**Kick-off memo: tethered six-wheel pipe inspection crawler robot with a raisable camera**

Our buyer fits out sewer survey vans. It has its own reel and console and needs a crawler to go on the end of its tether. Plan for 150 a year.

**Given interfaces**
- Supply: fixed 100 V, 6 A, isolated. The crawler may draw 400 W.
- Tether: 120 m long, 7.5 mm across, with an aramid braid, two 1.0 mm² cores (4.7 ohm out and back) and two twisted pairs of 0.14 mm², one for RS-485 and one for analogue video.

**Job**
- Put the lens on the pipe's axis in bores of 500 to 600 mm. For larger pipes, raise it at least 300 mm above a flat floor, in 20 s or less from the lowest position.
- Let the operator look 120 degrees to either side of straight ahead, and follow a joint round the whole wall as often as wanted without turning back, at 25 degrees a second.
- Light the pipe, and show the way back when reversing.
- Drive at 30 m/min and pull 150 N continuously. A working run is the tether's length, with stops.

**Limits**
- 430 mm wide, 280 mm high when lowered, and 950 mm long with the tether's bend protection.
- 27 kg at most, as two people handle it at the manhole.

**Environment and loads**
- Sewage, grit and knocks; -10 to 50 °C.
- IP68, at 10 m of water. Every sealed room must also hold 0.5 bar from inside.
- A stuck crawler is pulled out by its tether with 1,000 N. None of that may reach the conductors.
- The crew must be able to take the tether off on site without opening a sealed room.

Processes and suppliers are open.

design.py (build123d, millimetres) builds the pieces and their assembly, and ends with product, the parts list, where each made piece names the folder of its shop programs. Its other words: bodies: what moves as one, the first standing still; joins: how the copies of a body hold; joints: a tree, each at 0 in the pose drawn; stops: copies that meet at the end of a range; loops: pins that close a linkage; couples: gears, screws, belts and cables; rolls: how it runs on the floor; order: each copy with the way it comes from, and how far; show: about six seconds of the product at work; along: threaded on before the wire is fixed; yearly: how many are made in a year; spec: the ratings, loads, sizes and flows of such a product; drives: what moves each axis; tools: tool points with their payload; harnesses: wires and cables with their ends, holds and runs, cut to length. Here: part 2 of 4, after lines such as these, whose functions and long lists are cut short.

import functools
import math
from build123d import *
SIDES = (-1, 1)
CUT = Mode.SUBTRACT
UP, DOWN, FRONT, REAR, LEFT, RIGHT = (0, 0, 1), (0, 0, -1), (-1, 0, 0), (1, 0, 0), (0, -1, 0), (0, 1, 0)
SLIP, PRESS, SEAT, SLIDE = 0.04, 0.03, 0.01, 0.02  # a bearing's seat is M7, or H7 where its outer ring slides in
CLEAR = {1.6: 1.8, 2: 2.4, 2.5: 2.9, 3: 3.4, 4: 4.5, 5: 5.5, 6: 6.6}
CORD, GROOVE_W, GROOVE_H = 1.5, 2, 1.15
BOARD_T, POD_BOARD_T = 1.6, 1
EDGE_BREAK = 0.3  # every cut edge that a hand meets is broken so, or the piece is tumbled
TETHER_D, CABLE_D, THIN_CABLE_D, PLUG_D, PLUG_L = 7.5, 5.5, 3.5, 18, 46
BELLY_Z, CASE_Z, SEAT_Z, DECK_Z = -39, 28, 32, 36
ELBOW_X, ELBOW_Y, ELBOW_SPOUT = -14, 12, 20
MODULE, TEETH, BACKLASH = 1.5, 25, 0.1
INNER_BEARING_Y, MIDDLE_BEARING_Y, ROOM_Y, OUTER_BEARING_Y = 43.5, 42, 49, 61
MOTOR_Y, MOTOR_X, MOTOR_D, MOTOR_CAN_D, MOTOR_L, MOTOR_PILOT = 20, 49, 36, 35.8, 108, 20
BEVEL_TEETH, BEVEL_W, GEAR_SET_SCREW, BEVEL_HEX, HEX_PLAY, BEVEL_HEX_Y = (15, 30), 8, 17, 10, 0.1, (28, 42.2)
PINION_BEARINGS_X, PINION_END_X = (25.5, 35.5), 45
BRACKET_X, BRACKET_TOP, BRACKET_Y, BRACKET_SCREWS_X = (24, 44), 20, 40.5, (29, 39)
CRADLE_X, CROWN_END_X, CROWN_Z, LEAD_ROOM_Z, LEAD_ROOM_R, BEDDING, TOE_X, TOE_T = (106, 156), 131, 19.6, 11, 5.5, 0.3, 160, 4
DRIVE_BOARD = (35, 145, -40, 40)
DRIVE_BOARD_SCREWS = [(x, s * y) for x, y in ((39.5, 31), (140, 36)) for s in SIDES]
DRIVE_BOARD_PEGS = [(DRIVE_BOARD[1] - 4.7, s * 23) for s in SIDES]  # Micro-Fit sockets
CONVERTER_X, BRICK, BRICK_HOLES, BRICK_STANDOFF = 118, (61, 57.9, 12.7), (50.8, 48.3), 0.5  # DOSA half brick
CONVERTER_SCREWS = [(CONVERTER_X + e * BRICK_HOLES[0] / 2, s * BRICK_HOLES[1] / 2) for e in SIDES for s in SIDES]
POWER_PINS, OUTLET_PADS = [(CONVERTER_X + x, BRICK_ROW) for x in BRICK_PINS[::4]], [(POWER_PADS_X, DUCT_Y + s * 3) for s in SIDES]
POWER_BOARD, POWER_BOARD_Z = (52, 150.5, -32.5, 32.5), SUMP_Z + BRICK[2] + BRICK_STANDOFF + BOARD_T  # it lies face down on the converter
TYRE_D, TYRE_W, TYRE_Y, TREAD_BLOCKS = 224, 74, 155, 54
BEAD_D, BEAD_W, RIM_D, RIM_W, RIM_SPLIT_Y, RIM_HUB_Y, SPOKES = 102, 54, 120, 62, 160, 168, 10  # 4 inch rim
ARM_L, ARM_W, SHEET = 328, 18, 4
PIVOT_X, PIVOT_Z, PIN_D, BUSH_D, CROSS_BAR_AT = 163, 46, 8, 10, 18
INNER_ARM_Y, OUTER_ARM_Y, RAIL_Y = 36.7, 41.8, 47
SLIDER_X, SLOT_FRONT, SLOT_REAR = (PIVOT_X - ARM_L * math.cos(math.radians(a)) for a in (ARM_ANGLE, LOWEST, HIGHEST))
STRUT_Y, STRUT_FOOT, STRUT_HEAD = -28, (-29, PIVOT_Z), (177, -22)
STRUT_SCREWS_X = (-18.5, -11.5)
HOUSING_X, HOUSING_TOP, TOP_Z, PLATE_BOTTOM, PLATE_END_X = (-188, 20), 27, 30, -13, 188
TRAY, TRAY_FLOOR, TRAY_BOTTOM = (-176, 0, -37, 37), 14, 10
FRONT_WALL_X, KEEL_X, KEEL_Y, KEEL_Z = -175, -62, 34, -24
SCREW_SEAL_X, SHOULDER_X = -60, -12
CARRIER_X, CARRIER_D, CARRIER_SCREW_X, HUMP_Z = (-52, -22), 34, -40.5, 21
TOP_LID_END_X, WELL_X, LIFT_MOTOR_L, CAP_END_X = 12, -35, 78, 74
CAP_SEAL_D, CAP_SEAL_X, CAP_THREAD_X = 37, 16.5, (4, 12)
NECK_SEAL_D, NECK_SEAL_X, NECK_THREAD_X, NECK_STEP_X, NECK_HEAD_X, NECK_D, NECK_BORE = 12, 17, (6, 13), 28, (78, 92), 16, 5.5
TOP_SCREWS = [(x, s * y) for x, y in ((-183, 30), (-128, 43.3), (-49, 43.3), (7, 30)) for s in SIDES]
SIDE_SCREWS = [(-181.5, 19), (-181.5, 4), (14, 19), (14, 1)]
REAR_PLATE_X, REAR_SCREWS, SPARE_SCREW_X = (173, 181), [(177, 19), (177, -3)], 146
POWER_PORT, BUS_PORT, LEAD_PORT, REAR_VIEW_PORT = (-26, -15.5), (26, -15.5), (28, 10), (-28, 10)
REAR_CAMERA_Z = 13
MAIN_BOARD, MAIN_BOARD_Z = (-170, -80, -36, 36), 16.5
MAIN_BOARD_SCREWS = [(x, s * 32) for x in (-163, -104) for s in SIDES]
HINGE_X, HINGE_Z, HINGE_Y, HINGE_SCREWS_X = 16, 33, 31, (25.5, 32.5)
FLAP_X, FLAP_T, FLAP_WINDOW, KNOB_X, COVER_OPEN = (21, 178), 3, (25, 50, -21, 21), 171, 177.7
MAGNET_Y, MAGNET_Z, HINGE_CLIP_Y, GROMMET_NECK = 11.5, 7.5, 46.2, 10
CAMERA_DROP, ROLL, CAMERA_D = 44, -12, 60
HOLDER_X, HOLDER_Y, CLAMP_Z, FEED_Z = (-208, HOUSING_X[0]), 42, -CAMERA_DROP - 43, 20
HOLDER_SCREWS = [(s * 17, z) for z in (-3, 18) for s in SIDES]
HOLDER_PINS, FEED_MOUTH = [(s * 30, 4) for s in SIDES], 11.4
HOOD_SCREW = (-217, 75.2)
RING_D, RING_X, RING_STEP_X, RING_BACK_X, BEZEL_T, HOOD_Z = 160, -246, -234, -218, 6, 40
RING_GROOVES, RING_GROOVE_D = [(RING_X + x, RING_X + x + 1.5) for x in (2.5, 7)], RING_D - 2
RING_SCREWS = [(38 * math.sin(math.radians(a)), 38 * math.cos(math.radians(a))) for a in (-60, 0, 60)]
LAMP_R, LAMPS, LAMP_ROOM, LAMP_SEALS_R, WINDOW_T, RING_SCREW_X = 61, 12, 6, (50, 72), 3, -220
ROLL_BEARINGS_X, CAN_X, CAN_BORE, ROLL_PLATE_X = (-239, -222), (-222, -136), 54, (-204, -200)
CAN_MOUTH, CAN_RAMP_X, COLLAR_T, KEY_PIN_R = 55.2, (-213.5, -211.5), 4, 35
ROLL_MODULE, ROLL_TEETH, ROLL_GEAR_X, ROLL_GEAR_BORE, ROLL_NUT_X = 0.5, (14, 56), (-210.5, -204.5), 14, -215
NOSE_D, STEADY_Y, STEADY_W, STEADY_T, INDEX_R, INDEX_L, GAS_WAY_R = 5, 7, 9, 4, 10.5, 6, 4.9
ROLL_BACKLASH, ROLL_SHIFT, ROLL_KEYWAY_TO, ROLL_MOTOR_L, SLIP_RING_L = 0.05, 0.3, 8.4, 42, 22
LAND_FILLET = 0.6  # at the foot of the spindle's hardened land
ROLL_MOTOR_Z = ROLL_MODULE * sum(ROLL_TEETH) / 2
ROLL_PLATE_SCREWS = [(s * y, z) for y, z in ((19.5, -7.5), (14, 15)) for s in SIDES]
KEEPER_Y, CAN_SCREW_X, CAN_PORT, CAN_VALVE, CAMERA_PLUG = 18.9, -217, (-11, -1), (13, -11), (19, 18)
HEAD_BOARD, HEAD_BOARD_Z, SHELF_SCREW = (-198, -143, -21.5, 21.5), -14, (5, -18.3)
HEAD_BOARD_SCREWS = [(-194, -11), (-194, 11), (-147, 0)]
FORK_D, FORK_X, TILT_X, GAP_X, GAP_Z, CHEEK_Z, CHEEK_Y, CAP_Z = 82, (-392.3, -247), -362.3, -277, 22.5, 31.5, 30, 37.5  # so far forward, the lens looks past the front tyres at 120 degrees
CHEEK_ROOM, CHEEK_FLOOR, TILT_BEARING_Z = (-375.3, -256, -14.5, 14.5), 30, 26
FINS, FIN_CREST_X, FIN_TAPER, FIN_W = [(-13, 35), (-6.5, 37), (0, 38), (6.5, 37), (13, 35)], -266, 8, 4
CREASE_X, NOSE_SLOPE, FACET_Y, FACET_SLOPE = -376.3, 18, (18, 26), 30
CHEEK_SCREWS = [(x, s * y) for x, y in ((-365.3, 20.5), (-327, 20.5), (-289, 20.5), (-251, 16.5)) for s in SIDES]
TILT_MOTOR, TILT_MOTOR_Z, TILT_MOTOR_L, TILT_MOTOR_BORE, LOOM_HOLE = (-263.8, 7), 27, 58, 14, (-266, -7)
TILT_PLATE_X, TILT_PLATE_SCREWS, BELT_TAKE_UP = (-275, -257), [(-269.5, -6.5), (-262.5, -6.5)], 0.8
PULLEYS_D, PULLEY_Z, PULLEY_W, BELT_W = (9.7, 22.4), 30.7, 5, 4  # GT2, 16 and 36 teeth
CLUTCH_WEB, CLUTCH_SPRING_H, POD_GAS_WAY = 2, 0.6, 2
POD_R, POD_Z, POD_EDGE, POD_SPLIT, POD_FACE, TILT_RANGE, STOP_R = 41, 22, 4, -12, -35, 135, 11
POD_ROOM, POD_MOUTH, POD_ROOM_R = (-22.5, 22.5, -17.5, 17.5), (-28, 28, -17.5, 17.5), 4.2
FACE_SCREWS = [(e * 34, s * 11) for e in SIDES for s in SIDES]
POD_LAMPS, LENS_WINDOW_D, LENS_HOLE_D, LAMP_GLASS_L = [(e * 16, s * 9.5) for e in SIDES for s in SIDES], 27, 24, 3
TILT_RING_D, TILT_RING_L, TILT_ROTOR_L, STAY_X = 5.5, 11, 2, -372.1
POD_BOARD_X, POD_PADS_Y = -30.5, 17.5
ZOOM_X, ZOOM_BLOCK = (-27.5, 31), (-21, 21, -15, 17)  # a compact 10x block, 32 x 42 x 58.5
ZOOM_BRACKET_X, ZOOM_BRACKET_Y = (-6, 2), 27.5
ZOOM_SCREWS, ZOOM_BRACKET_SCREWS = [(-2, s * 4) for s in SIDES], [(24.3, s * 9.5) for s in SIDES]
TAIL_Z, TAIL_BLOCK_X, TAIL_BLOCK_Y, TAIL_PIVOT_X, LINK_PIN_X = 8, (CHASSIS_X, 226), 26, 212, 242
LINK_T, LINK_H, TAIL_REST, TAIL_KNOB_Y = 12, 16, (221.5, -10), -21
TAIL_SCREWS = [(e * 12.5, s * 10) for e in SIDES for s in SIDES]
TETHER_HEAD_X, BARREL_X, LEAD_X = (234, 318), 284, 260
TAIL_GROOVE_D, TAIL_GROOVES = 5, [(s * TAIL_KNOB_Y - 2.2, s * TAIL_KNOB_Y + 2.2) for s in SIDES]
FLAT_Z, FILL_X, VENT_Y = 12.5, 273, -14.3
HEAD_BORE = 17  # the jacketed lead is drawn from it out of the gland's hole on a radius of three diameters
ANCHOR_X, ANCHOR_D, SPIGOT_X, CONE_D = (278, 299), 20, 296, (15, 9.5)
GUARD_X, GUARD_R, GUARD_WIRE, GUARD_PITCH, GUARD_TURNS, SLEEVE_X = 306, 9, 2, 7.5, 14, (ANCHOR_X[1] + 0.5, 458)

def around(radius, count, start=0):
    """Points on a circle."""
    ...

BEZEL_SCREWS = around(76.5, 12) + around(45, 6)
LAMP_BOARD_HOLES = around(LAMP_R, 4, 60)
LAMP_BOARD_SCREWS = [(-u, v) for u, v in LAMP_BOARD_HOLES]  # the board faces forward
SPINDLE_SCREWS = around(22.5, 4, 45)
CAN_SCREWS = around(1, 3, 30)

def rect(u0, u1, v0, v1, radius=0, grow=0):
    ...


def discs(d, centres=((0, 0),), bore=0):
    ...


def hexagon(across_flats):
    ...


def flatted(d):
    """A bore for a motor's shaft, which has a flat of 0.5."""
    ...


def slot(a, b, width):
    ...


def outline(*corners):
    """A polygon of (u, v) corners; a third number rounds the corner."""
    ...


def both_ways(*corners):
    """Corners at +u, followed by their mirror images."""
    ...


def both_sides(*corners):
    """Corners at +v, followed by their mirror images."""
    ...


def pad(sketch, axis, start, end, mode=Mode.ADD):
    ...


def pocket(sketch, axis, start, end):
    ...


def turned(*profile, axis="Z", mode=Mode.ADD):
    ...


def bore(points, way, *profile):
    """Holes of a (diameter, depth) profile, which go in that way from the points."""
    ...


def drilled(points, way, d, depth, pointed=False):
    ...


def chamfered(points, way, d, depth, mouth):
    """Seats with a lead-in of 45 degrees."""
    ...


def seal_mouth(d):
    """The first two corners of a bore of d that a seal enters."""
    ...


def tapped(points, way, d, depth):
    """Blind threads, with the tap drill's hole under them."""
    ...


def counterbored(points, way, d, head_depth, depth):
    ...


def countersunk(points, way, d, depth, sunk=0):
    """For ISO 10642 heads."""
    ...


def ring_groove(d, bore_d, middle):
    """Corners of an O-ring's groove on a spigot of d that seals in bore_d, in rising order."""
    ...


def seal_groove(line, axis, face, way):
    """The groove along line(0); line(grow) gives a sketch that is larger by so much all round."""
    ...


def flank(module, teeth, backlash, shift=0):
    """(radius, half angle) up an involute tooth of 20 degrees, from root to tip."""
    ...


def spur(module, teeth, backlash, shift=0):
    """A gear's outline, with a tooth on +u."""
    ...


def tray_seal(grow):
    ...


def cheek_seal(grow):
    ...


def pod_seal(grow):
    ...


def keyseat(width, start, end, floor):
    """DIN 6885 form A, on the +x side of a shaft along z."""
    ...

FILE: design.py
def make_upper_housing():
    front, back = HOUSING_X
    with BuildPart() as part:
        pad(rect(front, back, -RAIL_Y, RAIL_Y), "Z", TRAY_BOTTOM, HOUSING_TOP)
        pad(rect(front, FRONT_WALL_X, -RAIL_Y, RAIL_Y), "Z", -11, TRAY_BOTTOM)
        pad(rect(KEEL_X, back, -KEEL_Y, KEEL_Y), "Z", KEEL_Z, TRAY_BOTTOM)
        wall = [(back, RAIL_Y), (SHOULDER_X, RAIL_Y), (SHOULDER_X, KEEL_Y, 6.5), (SHOULDER_X - 18, KEEL_Y)]  # the shoulders run on past the ends of the upper ports
        pad(outline(*both_sides(*wall)), "Z", -5, TRAY_BOTTOM)
        pocket(rect(FRONT_WALL_X, KEEL_X, -20, 20, 6.5), "Z", TRAY_BOTTOM, TRAY_BOTTOM + 2)  # the cross head's way
        pocket(rect(*TRAY, 6), "Z", MAIN_BOARD_Z, HOUSING_TOP)
        lugs = [c for x, y in MAIN_BOARD_SCREWS[1::2] for c in ((x - 3, TRAY[3], 3.2), (x - 3, y - 3, 2.9), (x + 3, y - 3, 2.9), (x + 3, TRAY[3], 3.2))]
        pocket(outline(*both_sides((TRAY[0], TRAY[3], 6), *lugs, (TRAY[1], TRAY[3], 6))), "Z", TRAY_FLOOR, MAIN_BOARD_Z)
        pad(rect(KEEL_X + 4, -30, -15, 15, 4), "Z", TRAY_FLOOR, HUMP_Z)
        pocket(rect(WELL_X, TRAY[1], -KEEL_Y + 3, KEEL_Y - 3, 6.5), "Z", KEEL_Z + 3, HOUSING_TOP)
        seal_groove(tray_seal, "Z", HOUSING_TOP, -1)
        tapped([(x, y, HOUSING_TOP) for x, y in TOP_SCREWS], DOWN, 3, 6)
        tapped([(x, y, MAIN_BOARD_Z) for x, y in MAIN_BOARD_SCREWS], DOWN, 2.5, 4.4)
        seat, through, seal = back - CARRIER_X[0], back - KEEL_X, CARRIER_X[0] - SCREW_SEAL_X
        bore([(back, 0, 0)], FRONT, *seal_mouth(CAP_SEAL_D), (CAP_SEAL_D, 6.5), (36, 6.5), (36, back - TRAY[1]), (CARRIER_D, back - TRAY[1]), (CARRIER_D, seat), (0, seat))  # M36 x 1.5
        bore([(CARRIER_X[0], 0, 0)], FRONT, *seal_mouth(22), (22, seal), (14, seal), (14, CARRIER_X[0] - KEEL_X), (0, CARRIER_X[0] - KEEL_X))  # seal 12 x 22 x 7, which the fill presses on its shoulder
        bore([(back, *POWER_PORT), (back, *REAR_VIEW_PORT)], FRONT, (10, 0), (10, 9), (9, 9), (9, 27), (0, 27))  # M10 x 1
        bore([(back, *LEAD_PORT)], FRONT, *seal_mouth(NECK_SEAL_D), (NECK_SEAL_D, 5.5), (10, 5.5), (10, 16), (9, 16), (9, 27), (0, 27))  # M10 x 1
        drilled([(back, *BUS_PORT)], FRONT, 10, through)  # M10 x 1 through both walls
        drilled([(CARRIER_SCREW_X, 0, HUMP_Z)], DOWN, CLEAR[4], 6)
        drilled([(front, 0, 0)], REAR, BUSH_D, FRONT_WALL_X - front)
        chamfered([(front, 0, FEED_Z)], REAR, 10, 6, FEED_MOUTH)
        drilled([(front, 0, FEED_Z)], REAR, 5, TRAY[0] - front)
        drilled([(front, y, z) for y, z in HOLDER_PINS], REAR, 4, 6.5, pointed=True)
        tapped([(front, y, z) for y, z in HOLDER_SCREWS], REAR, 4, 8.5)
        for s in SIDES:
            tapped([(x, s * RAIL_Y, z) for x, z in SIDE_SCREWS], (0, -s, 0), 4, 7.2)
    return part.part


def make_top_lid():
    with BuildPart() as part:
        pad(rect(HOUSING_X[0] + 0.3, TOP_LID_END_X, -RAIL_Y + 0.2, RAIL_Y - 0.2, 5), "Z", HOUSING_TOP, TOP_Z)
        counterbored([(x, y, TOP_Z) for x, y in TOP_SCREWS], DOWN, 3, 1.5, TOP_Z - HOUSING_TOP)
    return part.part


def make_side_plate():
    with BuildPart() as part:
        pad(outline((HOUSING_X[0], PLATE_BOTTOM, 4), (PLATE_END_X, PLATE_BOTTOM, 8), (PLATE_END_X, 8, 20), (FLAP_X[1] + 3, TOP_Z, 3), (HOUSING_X[0], TOP_Z)), "Z", 0, SHEET)
        pad(slot((HINGE_X, HOUSING_TOP), (HINGE_X, HINGE_Z), 8), "Z", 0, SHEET)
        pocket(slot((SLOT_FRONT, 0), (SLOT_REAR, 0), BUSH_D + 0.25), "Z", 0, SHEET)
        drilled([(x, z, 0) for x, z in SIDE_SCREWS + REAR_SCREWS], UP, CLEAR[4], SHEET)
        drilled([(PIVOT_X, 0, 0)], UP, PIN_D, SHEET)
        drilled([(HINGE_X, HINGE_Z, 0)], UP, 3, SHEET)
        drilled([(SPARE_SCREW_X, 0, 0)], UP, 5, SHEET)  # M5, for the lowering bail
    return part.part


def make_rear_plate():
    front, back = REAR_PLATE_X
    cheek, low, top = STRUT_Y + 4, STRUT_HEAD[1] - 6, HOUSING_TOP
    with BuildPart() as part:
        pad(outline((-RAIL_Y, -10), (cheek, -10, 6), (cheek, low, 2), (cheek + 16, low, 2), (cheek + 30, -10, 6), (RAIL_Y, -10), (RAIL_Y, top), (-RAIL_Y, top)), "X", front, back)
        pad(rect(-10, 10, top - 5.6, top), "X", KNOB_X - 5, front)
        drilled([(KNOB_X, 0, top)], DOWN, 6.1, 3, pointed=True)
        drilled([(front, 0, REAR_CAMERA_Z)], REAR, 16, back - front)  # M16 x 1
        pocket(discs(12, [LEAD_PORT]) + slot(LEAD_PORT, (LEAD_PORT[0], top), GROMMET_NECK), "X", front, back)  # lead and grommet lift out when the cover is open
        tapped([(STRUT_HEAD[0], cheek, STRUT_HEAD[1])], RIGHT, 5, 11)
        for s in SIDES:
            tapped([(x, s * RAIL_Y, z) for x, z in REAR_SCREWS], (0, -s, 0), 4, 7.2)
    return part.part


def make_rear_cover():
    with BuildPart() as part:
        pad(rect(*FLAP_X, -RAIL_Y + 0.6, RAIL_Y - 0.6, 2), "Z", 0, FLAP_T)
        pocket(rect(*FLAP_WINDOW, 1.5), "Z", 0, FLAP_T)
        drilled([(x, s * HINGE_Y, 0) for x in HINGE_SCREWS_X for s in SIDES], UP, 3, FLAP_T)  # M3
        countersunk([(KNOB_X, 0, 0)], UP, 3, FLAP_T)
    return part.part


def make_hinge_leaf():
    with BuildPart() as part:
        pad(outline((-3, 3, 2.9), (-3, -3, 2.9), (20.5, -3), (20.5, -1), (3, -1, 1.55), (3, 3, 2.4)), "Y", -6, 6)
        drilled([(0, -6, 0)], RIGHT, 3.2, 12)
        drilled([(x - HINGE_X, 0, -1) for x in HINGE_SCREWS_X], DOWN, CLEAR[3], 2)
    return part.part


def make_hinge_rod():
    end = RAIL_Y + SHEET
    with BuildPart() as part:
        turned((0, -end), (3 - SLIP, -end, 0.3), (3 - SLIP, end, 0.3), (0, end))
        for s in SIDES:
            pocket(discs(4, bore=2.3), "Z", s * HINGE_CLIP_Y, s * (HINGE_CLIP_Y + 0.65))  # DIN 6799 2.3
    return part.part


def make_strut_bracket():
    x, z = STRUT_FOOT
    with BuildPart() as part:
        pad(outline((x - 5.5, DECK_Z), (-7.5, DECK_Z), (-7.5, DECK_Z + 3.5), (x + 5.5, DECK_Z + 3.5), (x + 5.5, z + 5.5, 4), (x - 5.5, z + 5.5, 4)), "Y", STRUT_Y - 6, STRUT_Y + 6)
        pocket(rect(x - 6, x + 6, STRUT_Y - 3.2, STRUT_Y + 3.2), "Z", DECK_Z + 3.5, z + 6)
        drilled([(x, STRUT_Y - 6, z)], RIGHT, 6, 12)
        drilled([(x, STRUT_Y, DECK_Z) for x in STRUT_SCREWS_X], UP, CLEAR[3], 3.5)
    return part.part


# Lamp ring

def make_camera_holder():
    front, back = HOLDER_X
    with BuildSketch() as shape:
        add(outline(*both_ways((10, CLAMP_Z - 7, 2), (10, CLAMP_Z + 7, 5.5), (36, -CAMERA_DROP - 21, 30), (36, -CAMERA_DROP, 12), (HOLDER_Y, -CAMERA_DROP + 14, 12),
                               (HOLDER_Y, TOP_Z + 1, 2), (27, TOP_Z + 1, 10), (15, TOP_Z + 7, 16))))
        with Locations((0, -CAMERA_DROP)):
            Circle(CAMERA_D / 2, mode=CUT)
            Rectangle(2, 60, align=(Align.CENTER, Align.MAX), mode=CUT)
    with BuildPart() as part:
        pad(shape.sketch, "X", front, back)
        counterbored([(front, y, z) for y, z in HOLDER_SCREWS], REAR, 4, 7, back - front)
        drilled([(front, 0, FEED_Z)], REAR, 11.5, back - front)  # clear of the feed tube and its O-rings
        drilled([(back, y, z) for y, z in HOLDER_PINS], FRONT, 4.1, 4.5, pointed=True)
        tapped([(front, y, z - CAMERA_DROP) for y, z in RING_SCREWS], REAR, 4, 9.2)
        drilled([((front + back) / 2, -16, CLAMP_Z)], RIGHT, CLEAR[5], 16)
        drilled([((front + back) / 2, 0, CLAMP_Z)], RIGHT, 5, 16)  # M5
    return part.part


def round_the_hub():
    return rect(-90, 90, -90, 89) - outline(*both_ways((44, -44, 43.9), (44, HOOD_Z, 8.5), (90, HOOD_Z), (90, 90)))


def holder_seat():
    return rect(-HOLDER_Y - 0.5, HOLDER_Y + 0.5, 0, 90) + rect(-90, 90, -90, HOOD_Z)


def hood_flank(s):
    return outline((RING_BACK_X, s * 90), (RING_BACK_X, s * 57, 6.5), (HOLDER_X[1] + 15, s * 42), (HOLDER_X[1] + 15, s * 90))


def make_lamp_ring():
    front, seat, back = RING_X, *HOLDER_X
    fins = [c for a, b in RING_GROOVES for c in ((RING_D, a, EDGE_BREAK), (RING_GROOVE_D, a), (RING_GROOVE_D, b), (RING_D, b, EDGE_BREAK))]
    with BuildPart() as part:
        turned((CAMERA_D + 4, front, EDGE_BREAK), (RING_D, front, EDGE_BREAK), *fins, (RING_D, RING_STEP_X, 1), (RING_D - 6, RING_STEP_X), (RING_D - 13, back), (110, back), (110, seat),
               (CAMERA_D + 0.5, seat), (CAMERA_D + 0.5, front + COLLAR_T), (CAMERA_D + 4, front + COLLAR_T), axis="X")
        pocket(round_the_hub(), "X", RING_BACK_X, back)
        pocket(holder_seat(), "X", seat, back)
        for s in SIDES:
            pocket(hood_flank(s), "Z", HOOD_Z - 1, 90)
        pocket(discs(2 * LAMP_R + 18, bore=2 * LAMP_R - 18), "X", front, front + LAMP_ROOM)
        for r in LAMP_SEALS_R:
            seal_groove(lambda grow: discs(2 * (r + grow)), "X", front, 1)
        counterbored([(front, y, z) for y, z in RING_SCREWS], REAR, 4, RING_SCREW_X - front, seat - front)
        tapped([(front, y, z) for y, z in BEZEL_SCREWS], REAR, 2.5, 5)
        tapped([(front + LAMP_ROOM, y, z) for y, z in LAMP_BOARD_SCREWS], REAR, 2.5, 4.4)
        drilled([(front + LAMP_ROOM, 0, FEED_Z + CAMERA_DROP)], REAR, 10, 3)
        chamfered([(seat, 0, FEED_Z + CAMERA_DROP)], FRONT, 10, 6, FEED_MOUTH)
        drilled([(seat, 0, FEED_Z + CAMERA_DROP)], FRONT, 5, seat - front)
        pocket(slot((0, -CAMERA_D / 2), (0, -KEY_PIN_R), 2.5), "X", front, front + COLLAR_T)  # the camera's key pin sets it upright
        hood_x, hood_z = HOOD_SCREW
        drilled([(hood_x, 0, hood_z)], UP, 6, 3)
        tapped([(hood_x, 0, hood_z)], DOWN, 3, 5.8)
    return part.part


def make_lamp_bezel():
    back = RING_X - 0.3  # it bears on the window alone
    front, inner, outer = RING_X - BEZEL_T, 2 * LAMP_SEALS_R[0] - 4.6, 2 * LAMP_SEALS_R[1] + 4.6
    with BuildPart() as part:
        turned((FORK_D + 3, front, 0.3), (RING_D, front, 0.5), (RING_D, back, 0.5), (outer, back), (outer, RING_X - WINDOW_T), (inner, RING_X - WINDOW_T), (inner, back), (FORK_D + 3, back), axis="X")
        drilled([(front, y, z) for y, z in around(LAMP_R, LAMPS, 15)], REAR, 18, BEZEL_T)
        drilled([(front, y, z) for y, z in BEZEL_SCREWS], REAR, CLEAR[2.5], BEZEL_T)
    return part.part


def make_lamp_window():
    with BuildPart() as part:
        pad(discs(2 * LAMP_SEALS_R[1] + 3.6, bore=2 * LAMP_SEALS_R[0] - 3.6), "Z", 0, WINDOW_T)
    return part.part


def make_feed_tube():
    front, back, d = HOLDER_X[0] - 5.8, HOLDER_X[1] + 5.8, 9.9
    with BuildPart() as part:
        turned((5, front), (d, front, 0.5), *ring_groove(d, 10, front + 2.8), *ring_groove(d, 10, back - 2.8), (d, back, 0.5), (5, back), axis="X")
    return part.part


# Camera

def steady_outline(width):
    return slot((-STEADY_Y, ROLL_MOTOR_Z), (STEADY_Y, ROLL_MOTOR_Z), width)


def make_roll_housing():
    front, back, d, mouth, spigot = RING_X, ROLL_PLATE_X[0], CAMERA_D - SLIP, CAN_MOUTH - SLIP, CAN_BORE - SLIP
    with BuildPart() as part:
        turned((30, front, 0.4), (CAMERA_D + 3, front, 0.4), (CAMERA_D + 3, front + COLLAR_T), (d, front + COLLAR_T), (d, CAN_X[0]), (mouth, CAN_X[0]), (mouth, CAN_RAMP_X[0] - 1),
               (spigot, CAN_RAMP_X[0]), *ring_groove(spigot, CAN_BORE, back - 5), (spigot, back, 0.8),
               (32 - SEAT, back, 0.4), (32 - SEAT, ROLL_BEARINGS_X[0]), (30, ROLL_BEARINGS_X[0]), axis="X")  # bearings 6804, seal 22 x 30 x 6
        pocket(steady_outline(STEADY_W + SLIP), "X", ROLL_NUT_X, back)
        pocket(slot((-KEEPER_Y, 0), (KEEPER_Y, 0), 8.2), "X", ROLL_NUT_X, back)
        tapped([(ROLL_NUT_X, s * KEEPER_Y, 0) for s in SIDES], FRONT, 4, 11.2)
        tapped([(back, y, z) for y, z in ROLL_PLATE_SCREWS] + [(ROLL_NUT_X, s * STEADY_Y, ROLL_MOTOR_Z) for s in SIDES], FRONT, 2.5, 5)
        for y, z in CAN_SCREWS:
            tapped([(CAN_SCREW_X, y * CAN_MOUTH / 2, z * CAN_MOUTH / 2)], (0, -y, -z), 2.5, 5)
        drilled([(front + COLLAR_T / 2, 0, -CAMERA_D / 2 - 1.5)], UP, 2, 7, pointed=True)
    return part.part


def make_pinion_steady():
    with BuildPart() as part:
        pad(steady_outline(STEADY_W), "X", ROLL_NUT_X, ROLL_NUT_X + STEADY_T)
        drilled([(ROLL_NUT_X, 0, ROLL_MOTOR_Z)], REAR, NOSE_D, STEADY_T)  # the roll pinion's nose runs in it
        drilled([(ROLL_NUT_X, s * STEADY_Y, ROLL_MOTOR_Z) for s in SIDES], REAR, CLEAR[2.5], STEADY_T)
    return part.part


def make_camera_can():
    front, back, d = *CAN_X, CAMERA_D - SLIP
    with BuildPart() as part:
        # The wider mouth takes the screw holes past the O-ring without touching it.
        turned((CAN_MOUTH, front, 0.4), (d, front, 0.3), (d, back, 1.5), (0, back), (0, back - 4), (CAN_BORE, back - 4), (CAN_BORE, CAN_RAMP_X[1]), (CAN_MOUTH, CAN_RAMP_X[0]), axis="X")
        drilled([(back, *CAN_PORT)], FRONT, 8, 4)  # M8 x 0.5
        drilled([(back, *CAN_VALVE)], FRONT, 6, 4)  # M6
        for y, z in CAN_SCREWS:
            countersunk([(CAN_SCREW_X, y * CAMERA_D / 2, z * CAMERA_D / 2)], (0, -y, -z), 2.5, 4, sunk=0.3)
    return part.part


def make_roll_plate():
    front, back = ROLL_PLATE_X
    with BuildPart() as part:
        pad(discs(CAN_BORE - 1.5), "X", front, back)
        drilled([(front, 0, 0)], REAR, 15.6, 4)
        bore([(back, 0, ROLL_MOTOR_Z)], FRONT, (6, 0), (6, 1.7), (3.5, 1.7), (3.5, 4), (0, 4))
        counterbored([(front, s * 5.5, ROLL_MOTOR_Z) for s in SIDES], REAR, 2, 2.1, 4)
        drilled([(front, s * INDEX_R, 0) for s in SIDES], REAR, 3.1, 4)  # one for the index switch, one for the nitrogen
        drilled([(front, y, z) for y, z in ROLL_PLATE_SCREWS], REAR, CLEAR[2.5], 4)
        countersunk([(front, s * SHELF_SCREW[0], SHELF_SCREW[1]) for s in SIDES], REAR, 2.5, 4, sunk=0.1)
    return part.part


def make_board_shelf():
    front, back, top = ROLL_PLATE_X[1], HEAD_BOARD[1], HEAD_BOARD_Z - 1.5
    with BuildPart() as part:
        pad(rect(front, back, -15, 15), "Z", top - 5.6, top)
        pad(discs(5.5, HEAD_BOARD_SCREWS), "Z", top, HEAD_BOARD_Z)
        drilled([(x, y, HEAD_BOARD_Z) for x, y in HEAD_BOARD_SCREWS], DOWN, 2.5, 7.1)  # M2.5
        tapped([(front, s * SHELF_SCREW[0], SHELF_SCREW[1]) for s in SIDES], REAR, 2.5, 7)
    return part.part


def make_roll_spindle():
    back, flange, spigot, nut, (shoulder, end), seat = FORK_X[1], FORK_X[1] - 4, 34 - SLIP, ROLL_NUT_X, ROLL_GEAR_X, ROLL_GEAR_BORE - SLIP
    with BuildPart() as part:
        turned((12, flange - 5, 0.8), (spigot, flange - 5, 0.5), *ring_groove(spigot, 34, flange - 2.5), (spigot, flange), (53.6, flange, 0.3), (53.6, back, 0.3), (22, back),
               (22, ROLL_BEARINGS_X[0] - 1), (21.2, ROLL_BEARINGS_X[0]), (20, ROLL_BEARINGS_X[0]), (20, nut - 1.4), (18.6, nut - 1.4), (18.6, nut + 0.2), (20, nut + 0.2),
               (20, shoulder, 0.5), (seat, shoulder), (seat, end, 0.3), (6, end), (6, nut), (12, nut), axis="X")  # M20 x 1
        fillet(edges().filter_by(GeomType.CIRCLE).filter_by(lambda e: abs(e.radius - 11) < 0.01).sort_by(Axis.X)[0], LAND_FILLET)
        countersunk([(back, y, z) for y, z in SPINDLE_SCREWS], FRONT, 3, 4)
        pocket(slot((shoulder + 1.7, 0), (end + 1.5, 0), 3), "Y", ROLL_GEAR_BORE / 2 - 1.8, 11)
        drilled([(end, 0, GAS_WAY_R)], FRONT, 1.5, end - nut)  # lets the nitrogen past the slip ring into the fork
    return part.part


def make_roll_spacer():
    length = ROLL_BEARINGS_X[1] - ROLL_BEARINGS_X[0] - 7
    with BuildPart() as part:
        turned((20.2, 0), (23.5, 0), (23.5, length, 0.3), (20.2, length, 0.3))
    return part.part


def make_roll_gear():
    width = ROLL_GEAR_X[1] - ROLL_GEAR_X[0]
    with BuildPart() as part:
        pad(spur(ROLL_MODULE, ROLL_TEETH[1], ROLL_BACKLASH, -ROLL_SHIFT), "Z", 0, width)
        chamfered([(0, 0, 0)], UP, ROLL_GEAR_BORE, width, ROLL_GEAR_BORE + 0.6)
        pocket(rect(0, ROLL_KEYWAY_TO, -1.5, 1.5), "Z", 0, width)
        drilled([(-INDEX_R, 0, width)], DOWN, 3.1, 2, pointed=True)  # its magnet faces the index switch when the head is upright
    return part.part


def make_roll_pinion():
    width, length = ROLL_GEAR_X[1] - ROLL_GEAR_X[0], ROLL_GEAR_X[1] - ROLL_NUT_X - 0.5
    with BuildPart() as part:
        pad(spur(ROLL_MODULE, ROLL_TEETH[0], ROLL_BACKLASH, ROLL_SHIFT), "Z", 0, width)
        turned((0, width), (NOSE_D - SLIP, width), (NOSE_D - SLIP, length, 0.3), (0, length))
        pocket(flatted(3), "Z", 0, length)
    return part.part


def chevron(s, y):
    """What lies outside a line at y along the fork's root, which turns in toward the gap."""
    return outline((FORK_X[1] + 1, s * y), (FIN_CREST_X, s * y), (GAP_X, s * (y - FIN_TAPER)), (2 * GAP_X - FIN_CREST_X, s * (y - 2 * FIN_TAPER)), (2 * GAP_X - FIN_CREST_X, s * 60), (FORK_X[1] + 1, s * 60))


def root_taper(s):
    top = FORK_D / 2
    return outline((FIN_CREST_X, s * top), (GAP_X, s * (top - FIN_TAPER)), (GAP_X, s * top))


def tilt_plate_seat():
    return rect(TILT_PLATE_X[0] - 1, *CHEEK_ROOM[1:], 7)


def make_fork():
    nose, back = FORK_X
    with BuildPart() as part:
        turned((0, nose), (FORK_D - 14, nose), (FORK_D, nose + 14), (FORK_D, back, 0.5), (54, back), (54, back - 4), (34, back - 4, 0.5), (34, GAP_X + 3), (0, GAP_X + 3), axis="X")
        pocket(rect(nose - 20, GAP_X, -GAP_Z, GAP_Z, 6.5), "Y", -50, 50)
        for s in SIDES:
            inward = (0, 0, -s)
            pocket(rect(nose, back, -50, 50), "Z", s * CHEEK_Z, s * 50)
            pocket(rect(nose, GAP_X, -50, 50), "Y", s * CHEEK_Y, s * 50)
            pocket(root_taper(s), "Z", -CHEEK_Z, CHEEK_Z)
            for z, floor in FINS:
                pocket(chevron(s, floor), "Z", z - FIN_W / 2, z + FIN_W / 2)
            pocket(rect(*CHEEK_ROOM, 7), "Z", s * CHEEK_FLOOR, s * CHEEK_Z)
            seal_groove(cheek_seal, "Z", s * CHEEK_Z, -s)
            bore([(TILT_X, 0, s * CHEEK_FLOOR)], inward, (15 - SEAT, 0), (15 - SEAT, 4), (13, 4), (13, 4.2), (10.1, 4.2, 0.3), (10.1, 8), (0, 8))  # bearing 6700
            tapped([(x, y, s * CHEEK_Z) for x, y in CHEEK_SCREWS], inward, 2.5, 5.6)
        tapped([(back - 4, y, z) for y, z in SPINDLE_SCREWS], FRONT, 3, 7)
        pocket(tilt_plate_seat(), "Z", TILT_MOTOR_Z, CHEEK_FLOOR)
        drilled([(*TILT_MOTOR, -CHEEK_FLOOR)], UP, TILT_MOTOR_BORE, CHEEK_FLOOR + TILT_MOTOR_Z)
        drilled([(*LOOM_HOLE, -CHEEK_FLOOR)], UP, 7, CHEEK_FLOOR)
        tapped([(x, y, TILT_MOTOR_Z) for x, y in TILT_PLATE_SCREWS], DOWN, 2.5, 6)
        drilled([(TILT_X + STOP_R, 0, CHEEK_FLOOR)], DOWN, 2.1, CHEEK_FLOOR - GAP_Z)
        tapped([(STAY_X, 0, -CHEEK_FLOOR)], UP, 2, 4.6)
    return part.part


def make_tilt_plate():
    """It carries the tilt motor, and slides on two slots to tension the belt."""
    x, y = TILT_MOTOR
    with BuildPart() as part:
        pad(rect(*TILT_PLATE_X, CHEEK_ROOM[2] + 0.15, CHEEK_ROOM[3] - 0.15, 7), "Z", TILT_MOTOR_Z, CHEEK_FLOOR)
        drilled([(x, y, CHEEK_FLOOR)], DOWN, 4.1, 3)
        counterbored([(x + s * 4.5, y, CHEEK_FLOOR) for s in SIDES], DOWN, 1.6, 1.7, 3)
        for u, v in TILT_PLATE_SCREWS:
            pocket(slot((u - BELT_TAKE_UP, v), (u + BELT_TAKE_UP, v), 3), "Z", TILT_MOTOR_Z, CHEEK_FLOOR)
        drilled([(x - 2, y - 7, CHEEK_FLOOR)], DOWN, 2.5, 3)  # a spring gauge pulls here with 25 N while the screws are tightened; it also lets the nitrogen into the cheek
    return part.part


def make_rotor_stay():
    """It reaches over the cable trunnion's collar, and keeps the tilt slip ring's rotor from turning with the pod."""
    top = -CHEEK_FLOOR - TILT_ROTOR_L
    with BuildPart() as part:
        pad(slot((STAY_X, 0), (TILT_X, 0), 5.5), "Z", -CHEEK_FLOOR, top)
        pocket(rect(STAY_X + 3, TILT_X + 3, -3, 3), "Z", -CHEEK_FLOOR, -CHEEK_FLOOR - 1)
        drilled([(TILT_X, 0, top)], UP, 3.1, TILT_ROTOR_L)
        drilled([(STAY_X, 0, top)], UP, CLEAR[2], TILT_ROTOR_L)
    return part.part


def make_cheek_cover():
    nose, back = FORK_X[0] + 2, FORK_X[1]
    side = [(back, 25), (CREASE_X - 2, 25), (nose, 15.5, 3)]
    with BuildPart() as part:
        pad(outline(*both_sides(*side)), "Z", CHEEK_Z, CAP_Z)
        for s in SIDES:
            pocket(outline((s * FACET_Y[0], CAP_Z), (s * FACET_Y[1], CAP_Z), (s * FACET_Y[1], CAP_Z - (FACET_Y[1] - FACET_Y[0]) * math.tan(math.radians(FACET_SLOPE)))), "X", nose, back)
        pocket(outline((CREASE_X, CAP_Z), (nose, CAP_Z), (nose, CAP_Z - (CREASE_X - nose) * math.tan(math.radians(NOSE_SLOPE)))), "Y", -26, 26)
        pocket(rect(*CHEEK_ROOM, 7), "Z", CHEEK_Z, CAP_Z - 1.5)
        counterbored([(x, y, CAP_Z) for x, y in CHEEK_SCREWS], DOWN, 2.5, 2.8, CAP_Z - CHEEK_Z)
    return part.part


def pod_slice(start, end):
    turned((0, -POD_Z), (2 * POD_R, -POD_Z, POD_EDGE), (2 * POD_R, POD_Z, POD_EDGE), (0, POD_Z))
    pad(rect(start, end, -POD_R - 1, POD_R + 1), "Z", -POD_Z - 1, POD_Z + 1, Mode.INTERSECT)


def make_pod():
    with BuildPart() as part:
        pod_slice(POD_SPLIT, POD_R + 1)
        pocket(rect(*POD_MOUTH, POD_ROOM_R), "X", POD_SPLIT, ZOOM_BRACKET_X[1])
        pocket(rect(*POD_ROOM, POD_ROOM_R), "X", POD_SPLIT, ZOOM_X[1] + 0.5)
        seal_groove(pod_seal, "X", POD_SPLIT, 1)
        tapped([(POD_SPLIT, y, z) for y, z in FACE_SCREWS] + [(ZOOM_BRACKET_X[1], y, z) for y, z in ZOOM_BRACKET_SCREWS], REAR, 2, 5)
        drilled([(0, 0, POD_Z)], DOWN, 8, 2 * POD_Z)
        with BuildSketch(Plane.XY.offset(POD_Z)):
            SlotArc(Edge.make_circle(STOP_R, start_angle=-TILT_RANGE, end_angle=TILT_RANGE), 2.5)
        extrude(amount=-2.4, mode=CUT)
    return part.part


def make_pod_face():
    with BuildPart() as part:
        pod_slice(POD_FACE, POD_SPLIT)
        pocket(rect(*POD_ROOM, POD_ROOM_R), "X", POD_BOARD_X, POD_SPLIT)
        bore([(POD_FACE, 0, 0)], REAR, (LENS_WINDOW_D + 0.2, 0), (LENS_WINDOW_D + 0.2, 2), (LENS_HOLE_D, 2), (LENS_HOLE_D, 8), (0, 8))
        bore([(POD_FACE, y, z) for y, z in POD_LAMPS], REAR, (6.1, 0), (6.1, LAMP_GLASS_L), (5, LAMP_GLASS_L), (5, 8), (0, 8))  # each lamp has its own glass, walled off from the lens
        drilled([(POD_BOARD_X, -POD_PADS_Y, 0)], FRONT, 7, 2.2)  # room for the solder joints
        counterbored([(POD_FACE, y, z) for y, z in FACE_SCREWS], REAR, 2, POD_SPLIT - 2 - POD_FACE, POD_SPLIT - POD_FACE)
    return part.part


def make_zoom_bracket():
    (front, back), inner, outer = ZOOM_BRACKET_X, ZOOM_BLOCK[1], ZOOM_BRACKET_Y
    with BuildPart() as part:
        pad(rect(inner, outer, -13, 13), "X", front, back)
        counterbored([(x, outer, z) for x, z in ZOOM_SCREWS], LEFT, 2, 3, outer - inner)
        counterbored([(front, y, z) for y, z in ZOOM_BRACKET_SCREWS], REAR, 2, back - front - 2, back - front)
    return part.part

def trunnion(inner_d, *end):
    foot = POD_ROOM[3] + 0.2
    with BuildPart() as part:
        turned((inner_d, foot), (8 + PRESS, foot, 0.4), (8 + PRESS, POD_Z), (10, POD_Z), (10, GAP_Z + 1), (8.5, GAP_Z + 1), (8.5, GAP_Z + 2.4), (10, GAP_Z + 2.4),
               (10, CHEEK_FLOOR + 0.1), (11.5, CHEEK_FLOOR + 0.1), (11.5, PULLEY_Z), *end)
    return part.part


def make_drive_trunnion():
    """Its bore lets the nitrogen from the upper cheek into the pod. M6 x 0.5 for the clutch nut."""
    end = PULLEY_Z + PULLEY_W
    return trunnion(POD_GAS_WAY, (6, PULLEY_Z), (6, end, 0.3), (POD_GAS_WAY, end))


def make_cable_trunnion():
    return trunnion(TILT_RING_D + 0.1, (TILT_RING_D + 0.1, PULLEY_Z, 0.6))


# Tail

def make_tail_block():
    front, back = TAIL_BLOCK_X
    with BuildPart() as part:
        pad(rect(-TAIL_BLOCK_Y, TAIL_BLOCK_Y, -16, 16, 2), "X", front, back)
        pocket(rect(-LINK_T / 2 - 0.15, LINK_T / 2 + 0.15, -17, 17), "X", TAIL_PIVOT_X - LINK_H / 2 - 0.3, back)
        counterbored([(back, y, z) for y, z in TAIL_SCREWS], FRONT, 4, back - front - 12, back - front)
        drilled([(TAIL_PIVOT_X, -TAIL_BLOCK_Y, 0)], RIGHT, PIN_D, 2 * TAIL_BLOCK_Y)
        drilled([(TAIL_REST[0], -TAIL_BLOCK_Y, TAIL_REST[1])], RIGHT, 4, 2 * TAIL_BLOCK_Y)
        drilled([(TAIL_PIVOT_X, TAIL_KNOB_Y, 16)], DOWN, 6, 16)  # M6
    return part.part


def make_tail_link():
    with BuildPart() as part:
        pad(discs(LINK_H, [(TAIL_PIVOT_X, 0)]) + rect(TAIL_PIVOT_X, LINK_PIN_X + 8, -LINK_H / 2, LINK_H / 2), "Y", -LINK_T / 2, LINK_T / 2)
        drilled([(x, -LINK_T / 2, 0) for x in (TAIL_PIVOT_X, LINK_PIN_X)], RIGHT, PIN_D, LINK_T)
    return part.part


def make_tail_pin():
    d, head = PIN_D - SLIP, -TAIL_BLOCK_Y
    with BuildPart() as part:
        turned((0, head - 7), (13, head - 7, 0.8), (13, head - 4, 0.5), (10, head - 4), (10, head), (d, head), (d, TAIL_BLOCK_Y, 0.6), (0, TAIL_BLOCK_Y))
        for groove in TAIL_GROOVES:
            pocket(discs(PIN_D + 1, bore=TAIL_GROOVE_D), "Z", *groove)  # the knob's plunger locks the pin in one, and keeps it by the other when it is drawn
    return part.part


def make_tether_head():
    front = TETHER_HEAD_X[0]
    with BuildPart() as part:
        turned((0, front), (22, front, 1.5), (22, LEAD_X - 9), (30, LEAD_X - 9, 1), (30, BARREL_X), (24.8, BARREL_X), (24.8, BARREL_X + 2.5), (27, BARREL_X + 2.5), (27, SPIGOT_X, 0.9),
               (ANCHOR_D, SPIGOT_X, 0.7), (ANCHOR_D, ANCHOR_X[0] - 0.5), (HEAD_BORE, ANCHOR_X[0] - 0.5), (HEAD_BORE, LEAD_X - 7), (0, LEAD_X - 7), axis="X")  # M27 x 1.5
        pocket(rect(front, BARREL_X, -20, 20), "Z", FLAT_Z, 20)
        pocket(rect(-LINK_T / 2 - 0.05, LINK_T / 2 + 0.05, -20, 20), "X", front, LINK_PIN_X + 8.05)
        drilled([(LINK_PIN_X, -12, 0)], RIGHT, PIN_D, 24)
        drilled([(LEAD_X, 0, FLAT_Z)], DOWN, 12, 10)  # M12 x 1.5
        drilled([(FILL_X, 0, FLAT_Z)], DOWN, 3, 7)  # M3: the room round the cores is filled with gel here, and vents at the side
        drilled([(FILL_X, VENT_Y, 0)], LEFT, 6, 2)
        drilled([(FILL_X, VENT_Y, 0)], RIGHT, 3, 8)  # M3
    return part.part


def make_tether_anchor():
    """The tether's aramid is spread and potted in the cone, which tightens under the pull; the flange bears on the barrel."""
    (front, back), d = ANCHOR_X, ANCHOR_D - SLIP
    with BuildPart() as part:
        turned((CONE_D[0], front), (d, front, 0.5), *ring_groove(d, ANCHOR_D, SPIGOT_X - 5), (d, SPIGOT_X), (24, SPIGOT_X), (24, back, 0.4),
               (TETHER_D + 0.2, back), (TETHER_D + 0.2, back - 2), (CONE_D[1], back - 2), axis="X")
    return part.part


def make_tether_barrel():
    front, back = BARREL_X + 0.3, TETHER_HEAD_X[1]  # it bears on the anchor alone
    with BuildPart() as part:
        turned((27, front), (35, front, 1), (35, back, 1.5), (20.4, back, 0.5), (20.4, GUARD_X - 1.2), (14.2, GUARD_X - 1.2), (14.2, ANCHOR_X[1]),
               (25.5, ANCHOR_X[1]), (25.5, SPIGOT_X + 2.5), (27.4, SPIGOT_X + 2.5), (27.4, SPIGOT_X), (27, SPIGOT_X), axis="X")  # M27 x 1.5
    return part.part


def make_guard_spring():
    with BuildPart() as part:
        with BuildLine():
            coil = Helix(GUARD_PITCH, GUARD_PITCH * GUARD_TURNS, GUARD_R)
        with BuildSketch(Plane(coil @ 0, z_dir=coil % 0)):
            Circle(GUARD_WIRE / 2)
        sweep(is_frenet=True)
    return part.part


# Boards

def bare_board(shape, screws, d, thickness=BOARD_T):
    with BuildPart() as part:
        pad(shape, "Z", 0, thickness)
        if screws:
            drilled([(x, y, 0) for x, y in screws], UP, d, thickness)
    return part.part


def make_main_board():
    return bare_board(rect(*MAIN_BOARD, 1.5), MAIN_BOARD_SCREWS, 2.7)


def make_drive_board():
    return bare_board(rect(*DRIVE_BOARD, 3) - discs(3, DRIVE_BOARD_PEGS), DRIVE_BOARD_SCREWS, 3.2)


def make_power_board():
    return bare_board(rect(*POWER_BOARD, 7) - discs(2.3, POWER_PINS) - discs(2.15, OUTLET_PADS), CONVERTER_SCREWS, 3.2)


def make_head_board():
    return bare_board(rect(*HEAD_BOARD, 2), HEAD_BOARD_SCREWS, 2.7)


def make_lamp_board():
    return bare_board(discs(2 * LAMP_R + 16, bore=2 * LAMP_R - 16), LAMP_BOARD_HOLES, 2.7)


def make_pod_board():
    return bare_board(rect(*POD_ROOM, POD_ROOM_R, -0.5) - discs(LENS_HOLE_D), [], 0, POD_BOARD_T)


# Standard parts and bought units

def make_screw(standard, d, length):
    lead = 0.12 * d
    with BuildPart() as part:
        if standard == "ISO4762":
            head, top, key = {1.6: 3, 2: 3.8, 2.5: 4.5, 3: 5.5, 4: 7, 5: 8.5, 6: 10}[d], d, {1.6: 1.5, 2: 1.5, 2.5: 2, 3: 2.5, 4: 3, 5: 4, 6: 5}[d]
            turned((0, -length), (d, -length, lead), (d, 0), (head, 0), (head, top, d / 10), (0, top))
        elif standard == "ISO7380":
            head, top, key = {2.5: 4.7, 3: 5.7, 4: 7.6, 5: 9.5, 6: 10.5}[d], 0.55 * d, {2.5: 1.5, 3: 2, 4: 2.5, 5: 3, 6: 4}[d]
            with BuildSketch(Plane.XZ):
                with BuildLine():
                    shank = Polyline((0.6 * key, top), (0, top), (0, -length), (d / 2 - lead, -length), (d / 2, lead - length), (d / 2, 0), (head / 2, 0), (head / 2, 0.15 * top))
                    RadiusArc(shank @ 1, shank @ 0, -0.6 * head)
                make_face()
            revolve()
        elif standard == "ISO10642":
            top, key = 0, {2.5: 1.5, 3: 2, 4: 2.5}[d]
            turned((0, -length), (d, -length, lead), (d, -0.62 * d), (2.24 * d, 0), (0, 0))
        else:
            top, key = 0, d / 2
            turned((0, -length), (d, -length, lead), (d, 0), (0, 0))
        pocket(hexagon(key), "Z", top, top - 0.38 * d)
    return part.part


def make_round(*profile):
    with BuildPart() as part:
        turned(*profile)
    return part.part


def make_rod(d, length):
    return make_round((0, 0), (d, 0), (d, length), (0, length))


def make_sleeve(inside, outside, length):
    return make_round((inside, 0), (outside, 0), (outside, length), (inside, length))


def make_spring_pin(d, length):
    return make_round((0.6 * d, 0), (d + SLIP, 0, d / 10), (d + SLIP, length, d / 10), (0.6 * d, length))


def make_inner_ring(d, outside, width):
    return make_sleeve(d, d + 0.32 * (outside - d), width)


def make_outer_ring(d, outside, width):
    seal, race = d + 0.32 * (outside - d) + 0.1, outside - 0.32 * (outside - d)
    return make_round((seal, 0.3), (race, 0.3), (race, 0), (outside, 0), (outside, width), (race, width), (race, width - 0.3), (seal, width - 0.3))


def make_lip_seal(d, outside, width):
    """Two lips back to back: one keeps the nitrogen in, one the water out."""
    half = [(d - 0.3, 0.15 * width), (d + 1.2, 0.15 * width), (d + 2.2, width / 2 - 0.5), (outside - 2, width / 2 - 0.5), (outside - 2, 0), (outside, 0)]
    return make_round(*half, *[(size, width - z) for size, z in reversed(half)], (d + 0.8, width / 2))


def make_o_ring(inside, cord):
    with BuildPart() as part:
        Torus((inside + cord) / 2, cord / 2)
    return part.part


def make_cord(line):
    path = line(0).wire()
    with BuildPart() as part:
        with BuildSketch(Plane(path @ 0, z_dir=path % 0)):
            Circle(CORD / 2)
        sweep(path=path)
    return part.part


def make_key(width, start, end):
    with BuildPart() as part:
        pad(slot((0, start + width / 2), (0, end - width / 2), width), "X", 0, width)
    return part.part


def make_e_clip(groove, outside, gap, thickness):
    with BuildPart() as part:
        pad(discs(outside, bore=groove) - rect(0, outside, -gap / 2, gap / 2), "Z", 0, thickness)
    return part.part


def make_ring_nut(d, thread, height=4, notch=2.5):
    with BuildPart() as part:
        pad(discs(d, bore=thread) - discs(notch, around(d / 2, 4)), "Z", 0, height)
    return part.part


def make_clutch_spring():
    """Drawn as fitted; it is 0.85 high when free, and presses with 280 N, so that the pulley slips at 0.55 N m."""
    return make_round((6.2, CLUTCH_SPRING_H - 0.5), (12.5, 0), (12.5, 0.5), (6.2, CLUTCH_SPRING_H))


def make_gland(thread, length, flats, height, cable):
    # Body, cap nut, sealing insert and the O-ring under the hexagon are one solid
    with BuildPart() as part:
        turned((0, -length), (thread, -length), (thread, 0), (flats - 0.5, 0), (flats - 0.5, height, 1.5), (0, height))
        pad(hexagon(flats), "Z", 0, 3)
        pad(hexagon(flats), "Z", 4.5, height - 3)
        drilled([(0, 0, height)], DOWN, cable + 0.1, height + length)
    return part.part


def make_blank_plug():
    with BuildPart() as part:
        turned((0, -9), (16, -9), (16, 0), (22, 0), (22, 4, 1), (0, 4))
        pocket(hexagon(8), "Z", 4, -2)
    return part.part


def make_fill_valve():
    with BuildPart() as part:
        turned((2, -6), (6, -6), (6, 0), (8, 0), (8, 9), (10.5, 9), (10.5, 20, 2), (0, 20), (0, 0), (2, 0))
        pad(hexagon(12), "Z", 0, 5)
    return part.part


def make_elbow():
    with BuildPart() as part:
        turned((0, -8), (12, -8), (12, 0), (18, 0), (18, 11, 0.5), (0, 11))
        pad(hexagon(17), "Z", 11, 14)
        pad(discs(9.5, [(0, 5.8)]), "X", 0, ELBOW_SPOUT)
    return part.part


def make_socket(thread, stud_length, flats, height):
    with BuildPart() as part:
        turned((0, -stud_length), (thread, -stud_length), (thread, height), (0, height))
        pad(hexagon(flats), "Z", 0, 4)
    return part.part


def make_camera_plug():
    height, spout = CAMERA_PLUG
    with BuildPart() as part:
        turned((8, 4), (11, 4, 0.5), (11, 12), (10, 12), (10, height + 5, 1.5), (0, height + 5), (0, 10), (8, 10))
        pad(discs(8, [(0, height)]), "X", 0, spout)
    return part.part


def make_grommet():
    plate = REAR_PLATE_X[1] - REAR_PLATE_X[0]
    return make_round((TETHER_D + 0.1, -2), (16, -2, 0.8), (16, 0), (12.2, 0), (12.2, plate), (16, plate), (16, plate + 2, 0.8), (TETHER_D + 0.1, plate + 2))


def make_tyre():
    crown, bead, lip, wall = TYRE_D / 2, BEAD_D / 2 - 1.2, RIM_D / 2 + 0.5, TYRE_W / 2
    free = BEAD_W / 2 + 1  # the beads are stretched over the rim and squeezed between its halves, and so carry the torque
    tread = [(crown - 20, -34.5), (crown - 10, -28), (crown - 4, -18.5), (crown - 0.4, -6)]
    tread += [(r, -z) for r, z in reversed(tread)]
    sunk = lambda k, depth: tuple(Vector(tread[k]) - (Vector(tread[k]) - Vector(crown - 45, 0)).normalized() * depth)[:2]
    with BuildSketch() as section:
        with BuildLine():
            Polyline((lip, free), (bead, free), (bead, -free), (lip, -free))
            ThreePointArc(tread[2], (crown, 0), tread[5])
            for s in SIDES:
                ThreePointArc(*[(r, s * z) for r, z in tread[:3]])
                ThreePointArc((tread[0][0], s * 34.5), (crown - 32, s * wall), (lip, s * free))
        make_face()
        for k in range(2, 6):
            add(slot(sunk(k, 2.6), sunk(k, -3), 1.8), mode=CUT)
    gaps = []
    for row, corners in enumerate([(0, 1, 2), (2, 3), (3, 4), (4, 5), (5, 6, 7)]):
        gap = revolve(Plane.XZ * outline(*[sunk(k, 1.8) for k in corners], *[sunk(k, -4) for k in reversed(corners)]), Axis.Z, 1.1)
        gaps += [Rot(0, 0, (k + 0.3 + row % 2 * 0.3) * 360 / TREAD_BLOCKS) * gap for k in range(TREAD_BLOCKS)]
    with BuildPart() as part:
        revolve(Plane.XZ * section.sketch)
        add(gaps, clean=False, mode=CUT)
    return part.part


def bevel(teeth, mate, *hub):
    """A straight bevel gear along z, with its apex at the origin."""
    cone, reach = math.atan2(teeth, mate), MODULE * math.hypot(teeth, mate) / 2
    virtual, toe = reach * math.tan(cone), 1 - BEVEL_W / reach
    heel = lambda u, v: Vector(reach * math.sin(cone) + u * math.cos(cone), v, reach * math.cos(cone) - u * math.sin(cone))
    side = [(r * math.cos(a) - virtual, r * math.sin(a)) for r, a in flank(MODULE, 2 * virtual / MODULE, 0.15)]
    foot, root = side[0][0] - 0.6, heel(-1.25 * MODULE, 0)
    sections = []
    for f in (toe, 1):
        left, right = ([heel(u, s * v) * f for u, v in [(foot, side[0][1]), *side[1:]]] for s in SIDES)
        sections.append(Wire([Edge.make_line(*left[:2]), Edge.make_spline(left[1:]), Edge.make_line(left[-1], right[-1]), Edge.make_spline(right[:0:-1]), Edge.make_line(right[1], right[0]), Edge.make_line(right[0], left[0])]))
    tooth = Solid.make_loft(sections, ruled=True)
    turned((0, root.Z * toe * 0.98), (2 * root.X * toe * 0.98, root.Z * toe * 0.98), (2.02 * root.X, 1.01 * root.Z), (2.02 * root.X, hub[0][1]), *hub, (0, hub[-1][1]))
    add([Rot(0, 0, 360 * k / teeth) * tooth for k in range(teeth)])


def make_bevel_gear():
    end = MIDDLE_BEARING_Y - MOTOR_Y
    with BuildPart() as part:
        bevel(*BEVEL_TEETH[::-1], (20, 14.5), (20, 20.5), (15.5, 20.5), (15.5, end))
        pocket(hexagon(BEVEL_HEX + SLIDE), "Z", 0, end)
        drilled([(0, 10, GEAR_SET_SCREW)], LEFT, 4, 10)
    return part.part


def make_bevel_pinion():
    shoulder = PINION_BEARINGS_X[0]
    with BuildPart() as part:
        bevel(*BEVEL_TEETH, (17 + SEAT, shoulder), (17 + SEAT, PINION_END_X, 0.5))
        pocket(discs(8.03) + rect(0, 5.4, -1.5, 1.5), "Z", shoulder - 1, PINION_END_X)  # the motor's shaft only turns it; the metal under the teeth is solid
    return part.part


def make_gearmotor(gear_d, gear_l, motor_d, length, pilot_d, shaft_d, screws, thread, depth):
    """The case; its face is z = 0 and the shaft points up."""
    with BuildPart() as part:
        turned((0, -length), (motor_d - 1, -length), (motor_d - 1, 6 - length), (motor_d, 6 - length), (motor_d, -gear_l), (gear_d, -gear_l), (gear_d, 0), (pilot_d, 0), (pilot_d, 1.5),
               (shaft_d + 0.05, 1.5), (shaft_d + 0.05, -6), (0, -6))
        drilled([(x, y, 0) for x, y in screws], DOWN, thread, depth)
    return part.part


def make_motor_shaft(d, length, flat=0, key=None):
    with BuildPart() as part:
        turned((0, -6), (d, -6), (d, length, 0.3), (0, length))
        if flat:
            pocket(rect(-d, d, flat, d), "Z", 3, length)
        if key:
            keyseat(3, *key, d / 2 - 1.8)
    return part.part


def make_converter():
    # Its nine pins, which are soldered in the power board, are left out
    length, width, height = BRICK
    with BuildPart() as part:
        pad(rect(CONVERTER_X - length / 2, CONVERTER_X + length / 2, -width / 2, width / 2, 2), "Z", 0, height)
        pad(discs(6, CONVERTER_SCREWS), "Z", height, height + BRICK_STANDOFF)
        drilled([(x, y, 0) for x, y in CONVERTER_SCREWS], UP, CLEAR[3], height + BRICK_STANDOFF)
    return part.part


def make_bridge_pad():
    with BuildPart() as part:
        pad(rect(-10, 10, -10, 10, 3), "Z", CROWN_Z, BRACKET_TOP)
    return part.part


def make_strut_tube():
    with BuildPart() as part:
        pad(discs(12, bore=6.1), "Y", -3, 3)
        turned((0, 4.5), (5.5, 4.5), (5.5, 16), (15, 16, 2), (15, 180, 1), (6.05, 180), (6.05, 20), (0, 20))
    return part.part


def make_strut_rod():
    with BuildPart() as part:
        pad(discs(12, bore=6.1), "Y", -3, 3)
        turned((0, 4.5), (5.5, 4.5), (5.5, 12), (6, 12), (6, 182), (0, 182))
    return part.part


def make_shoulder_screw():
    with BuildPart() as part:
        turned((0, -9.5), (5, -9.5, 0.5), (5, 0), (6, 0), (6, 8), (10, 8), (10, 12.5, 0.5), (0, 12.5))
        pocket(hexagon(3), "Z", 10, 12.5)
    return part.part


def make_pulley(d, teeth, hole, recess=0):
    with BuildPart() as part:
        turned((0, 0), (d + 2.4, 0), (d + 2.4, 0.4), (d, 0.4), (d, PULLEY_W - 0.4), (d + 2.4, PULLEY_W - 0.4), (d + 2.4, PULLEY_W), (0, PULLEY_W))
        pocket(hole, "Z", 0, PULLEY_W)
        if recess:
            pocket(discs(recess), "Z", CLUTCH_WEB, PULLEY_W)
        pocket(discs(1.1, around(d / 2 - 0.2, teeth)), "Z", 0.4, PULLEY_W - 0.4)
    return part.part


def make_belt():
    # The belt is drawn without its teeth
    small, large = Vector(TILT_MOTOR), Vector(TILT_X, 0)
    along = (small - large).normalized()
    wrap = math.degrees(math.acos((PULLEYS_D[1] - PULLEYS_D[0]) / 2 / (small - large).length))
    a, b = (along.rotate(Axis.Z, s * wrap) for s in SIDES)
    with BuildPart() as part:
        with BuildSketch(Plane.XY.offset(PULLEY_Z + (PULLEY_W - BELT_W) / 2)):
            for back, mode in ((0.7, Mode.ADD), (0, CUT)):
                r, big = (d / 2 + back for d in PULLEYS_D)
                with BuildLine():
                    ThreePointArc(small + a * r, small + along * r, small + b * r)
                    Line(small + b * r, large + b * big)
                    ThreePointArc(large + b * big, large - along * big, large + a * big)
                    Line(large + a * big, small + a * r)
                make_face(mode=mode)
        extrude(amount=BELT_W)
    return part.part


def make_zoom_module():
    with BuildPart() as part:
        pad(rect(*ZOOM_BLOCK, 1.5), "X", *ZOOM_X)
        drilled([(ZOOM_X[0], 0, 0)], REAR, 22, 1)
        pad(rect(ZOOM_BLOCK[0] - 3.5, ZOOM_BLOCK[0], 2, 9), "X", -3, 1.5)  # its socket
        drilled([(x, ZOOM_BLOCK[1], z) for x, z in ZOOM_SCREWS], LEFT, 2, 3.2)
    return part.part


def make_tether_potting():
    length = ANCHOR_X[1] - ANCHOR_X[0] - 2
    return make_round((TETHER_D + 0.1, 0), (CONE_D[0] - 0.05, 0), (CONE_D[1] - 0.05, length), (TETHER_D + 0.1, length))


def make_tether_sleeve():
    return make_sleeve(TETHER_D + 0.5, 14, SLEEVE_X[1] - SLEEVE_X[0])


# Where each copy sits, and on which body

PLACES, BODIES, JOINS = {}, {"chassis": []}, []
NAMES = {-1: "left", 1: "right"}
BEARINGS = {"6901": (12, 24, 6), "6903": (17, 30, 7), "6001": (12, 28, 8), "608": (8, 22, 7), "6000": (10, 26, 8), "6804": (20, 32, 7), "6700": (10, 15, 4)}
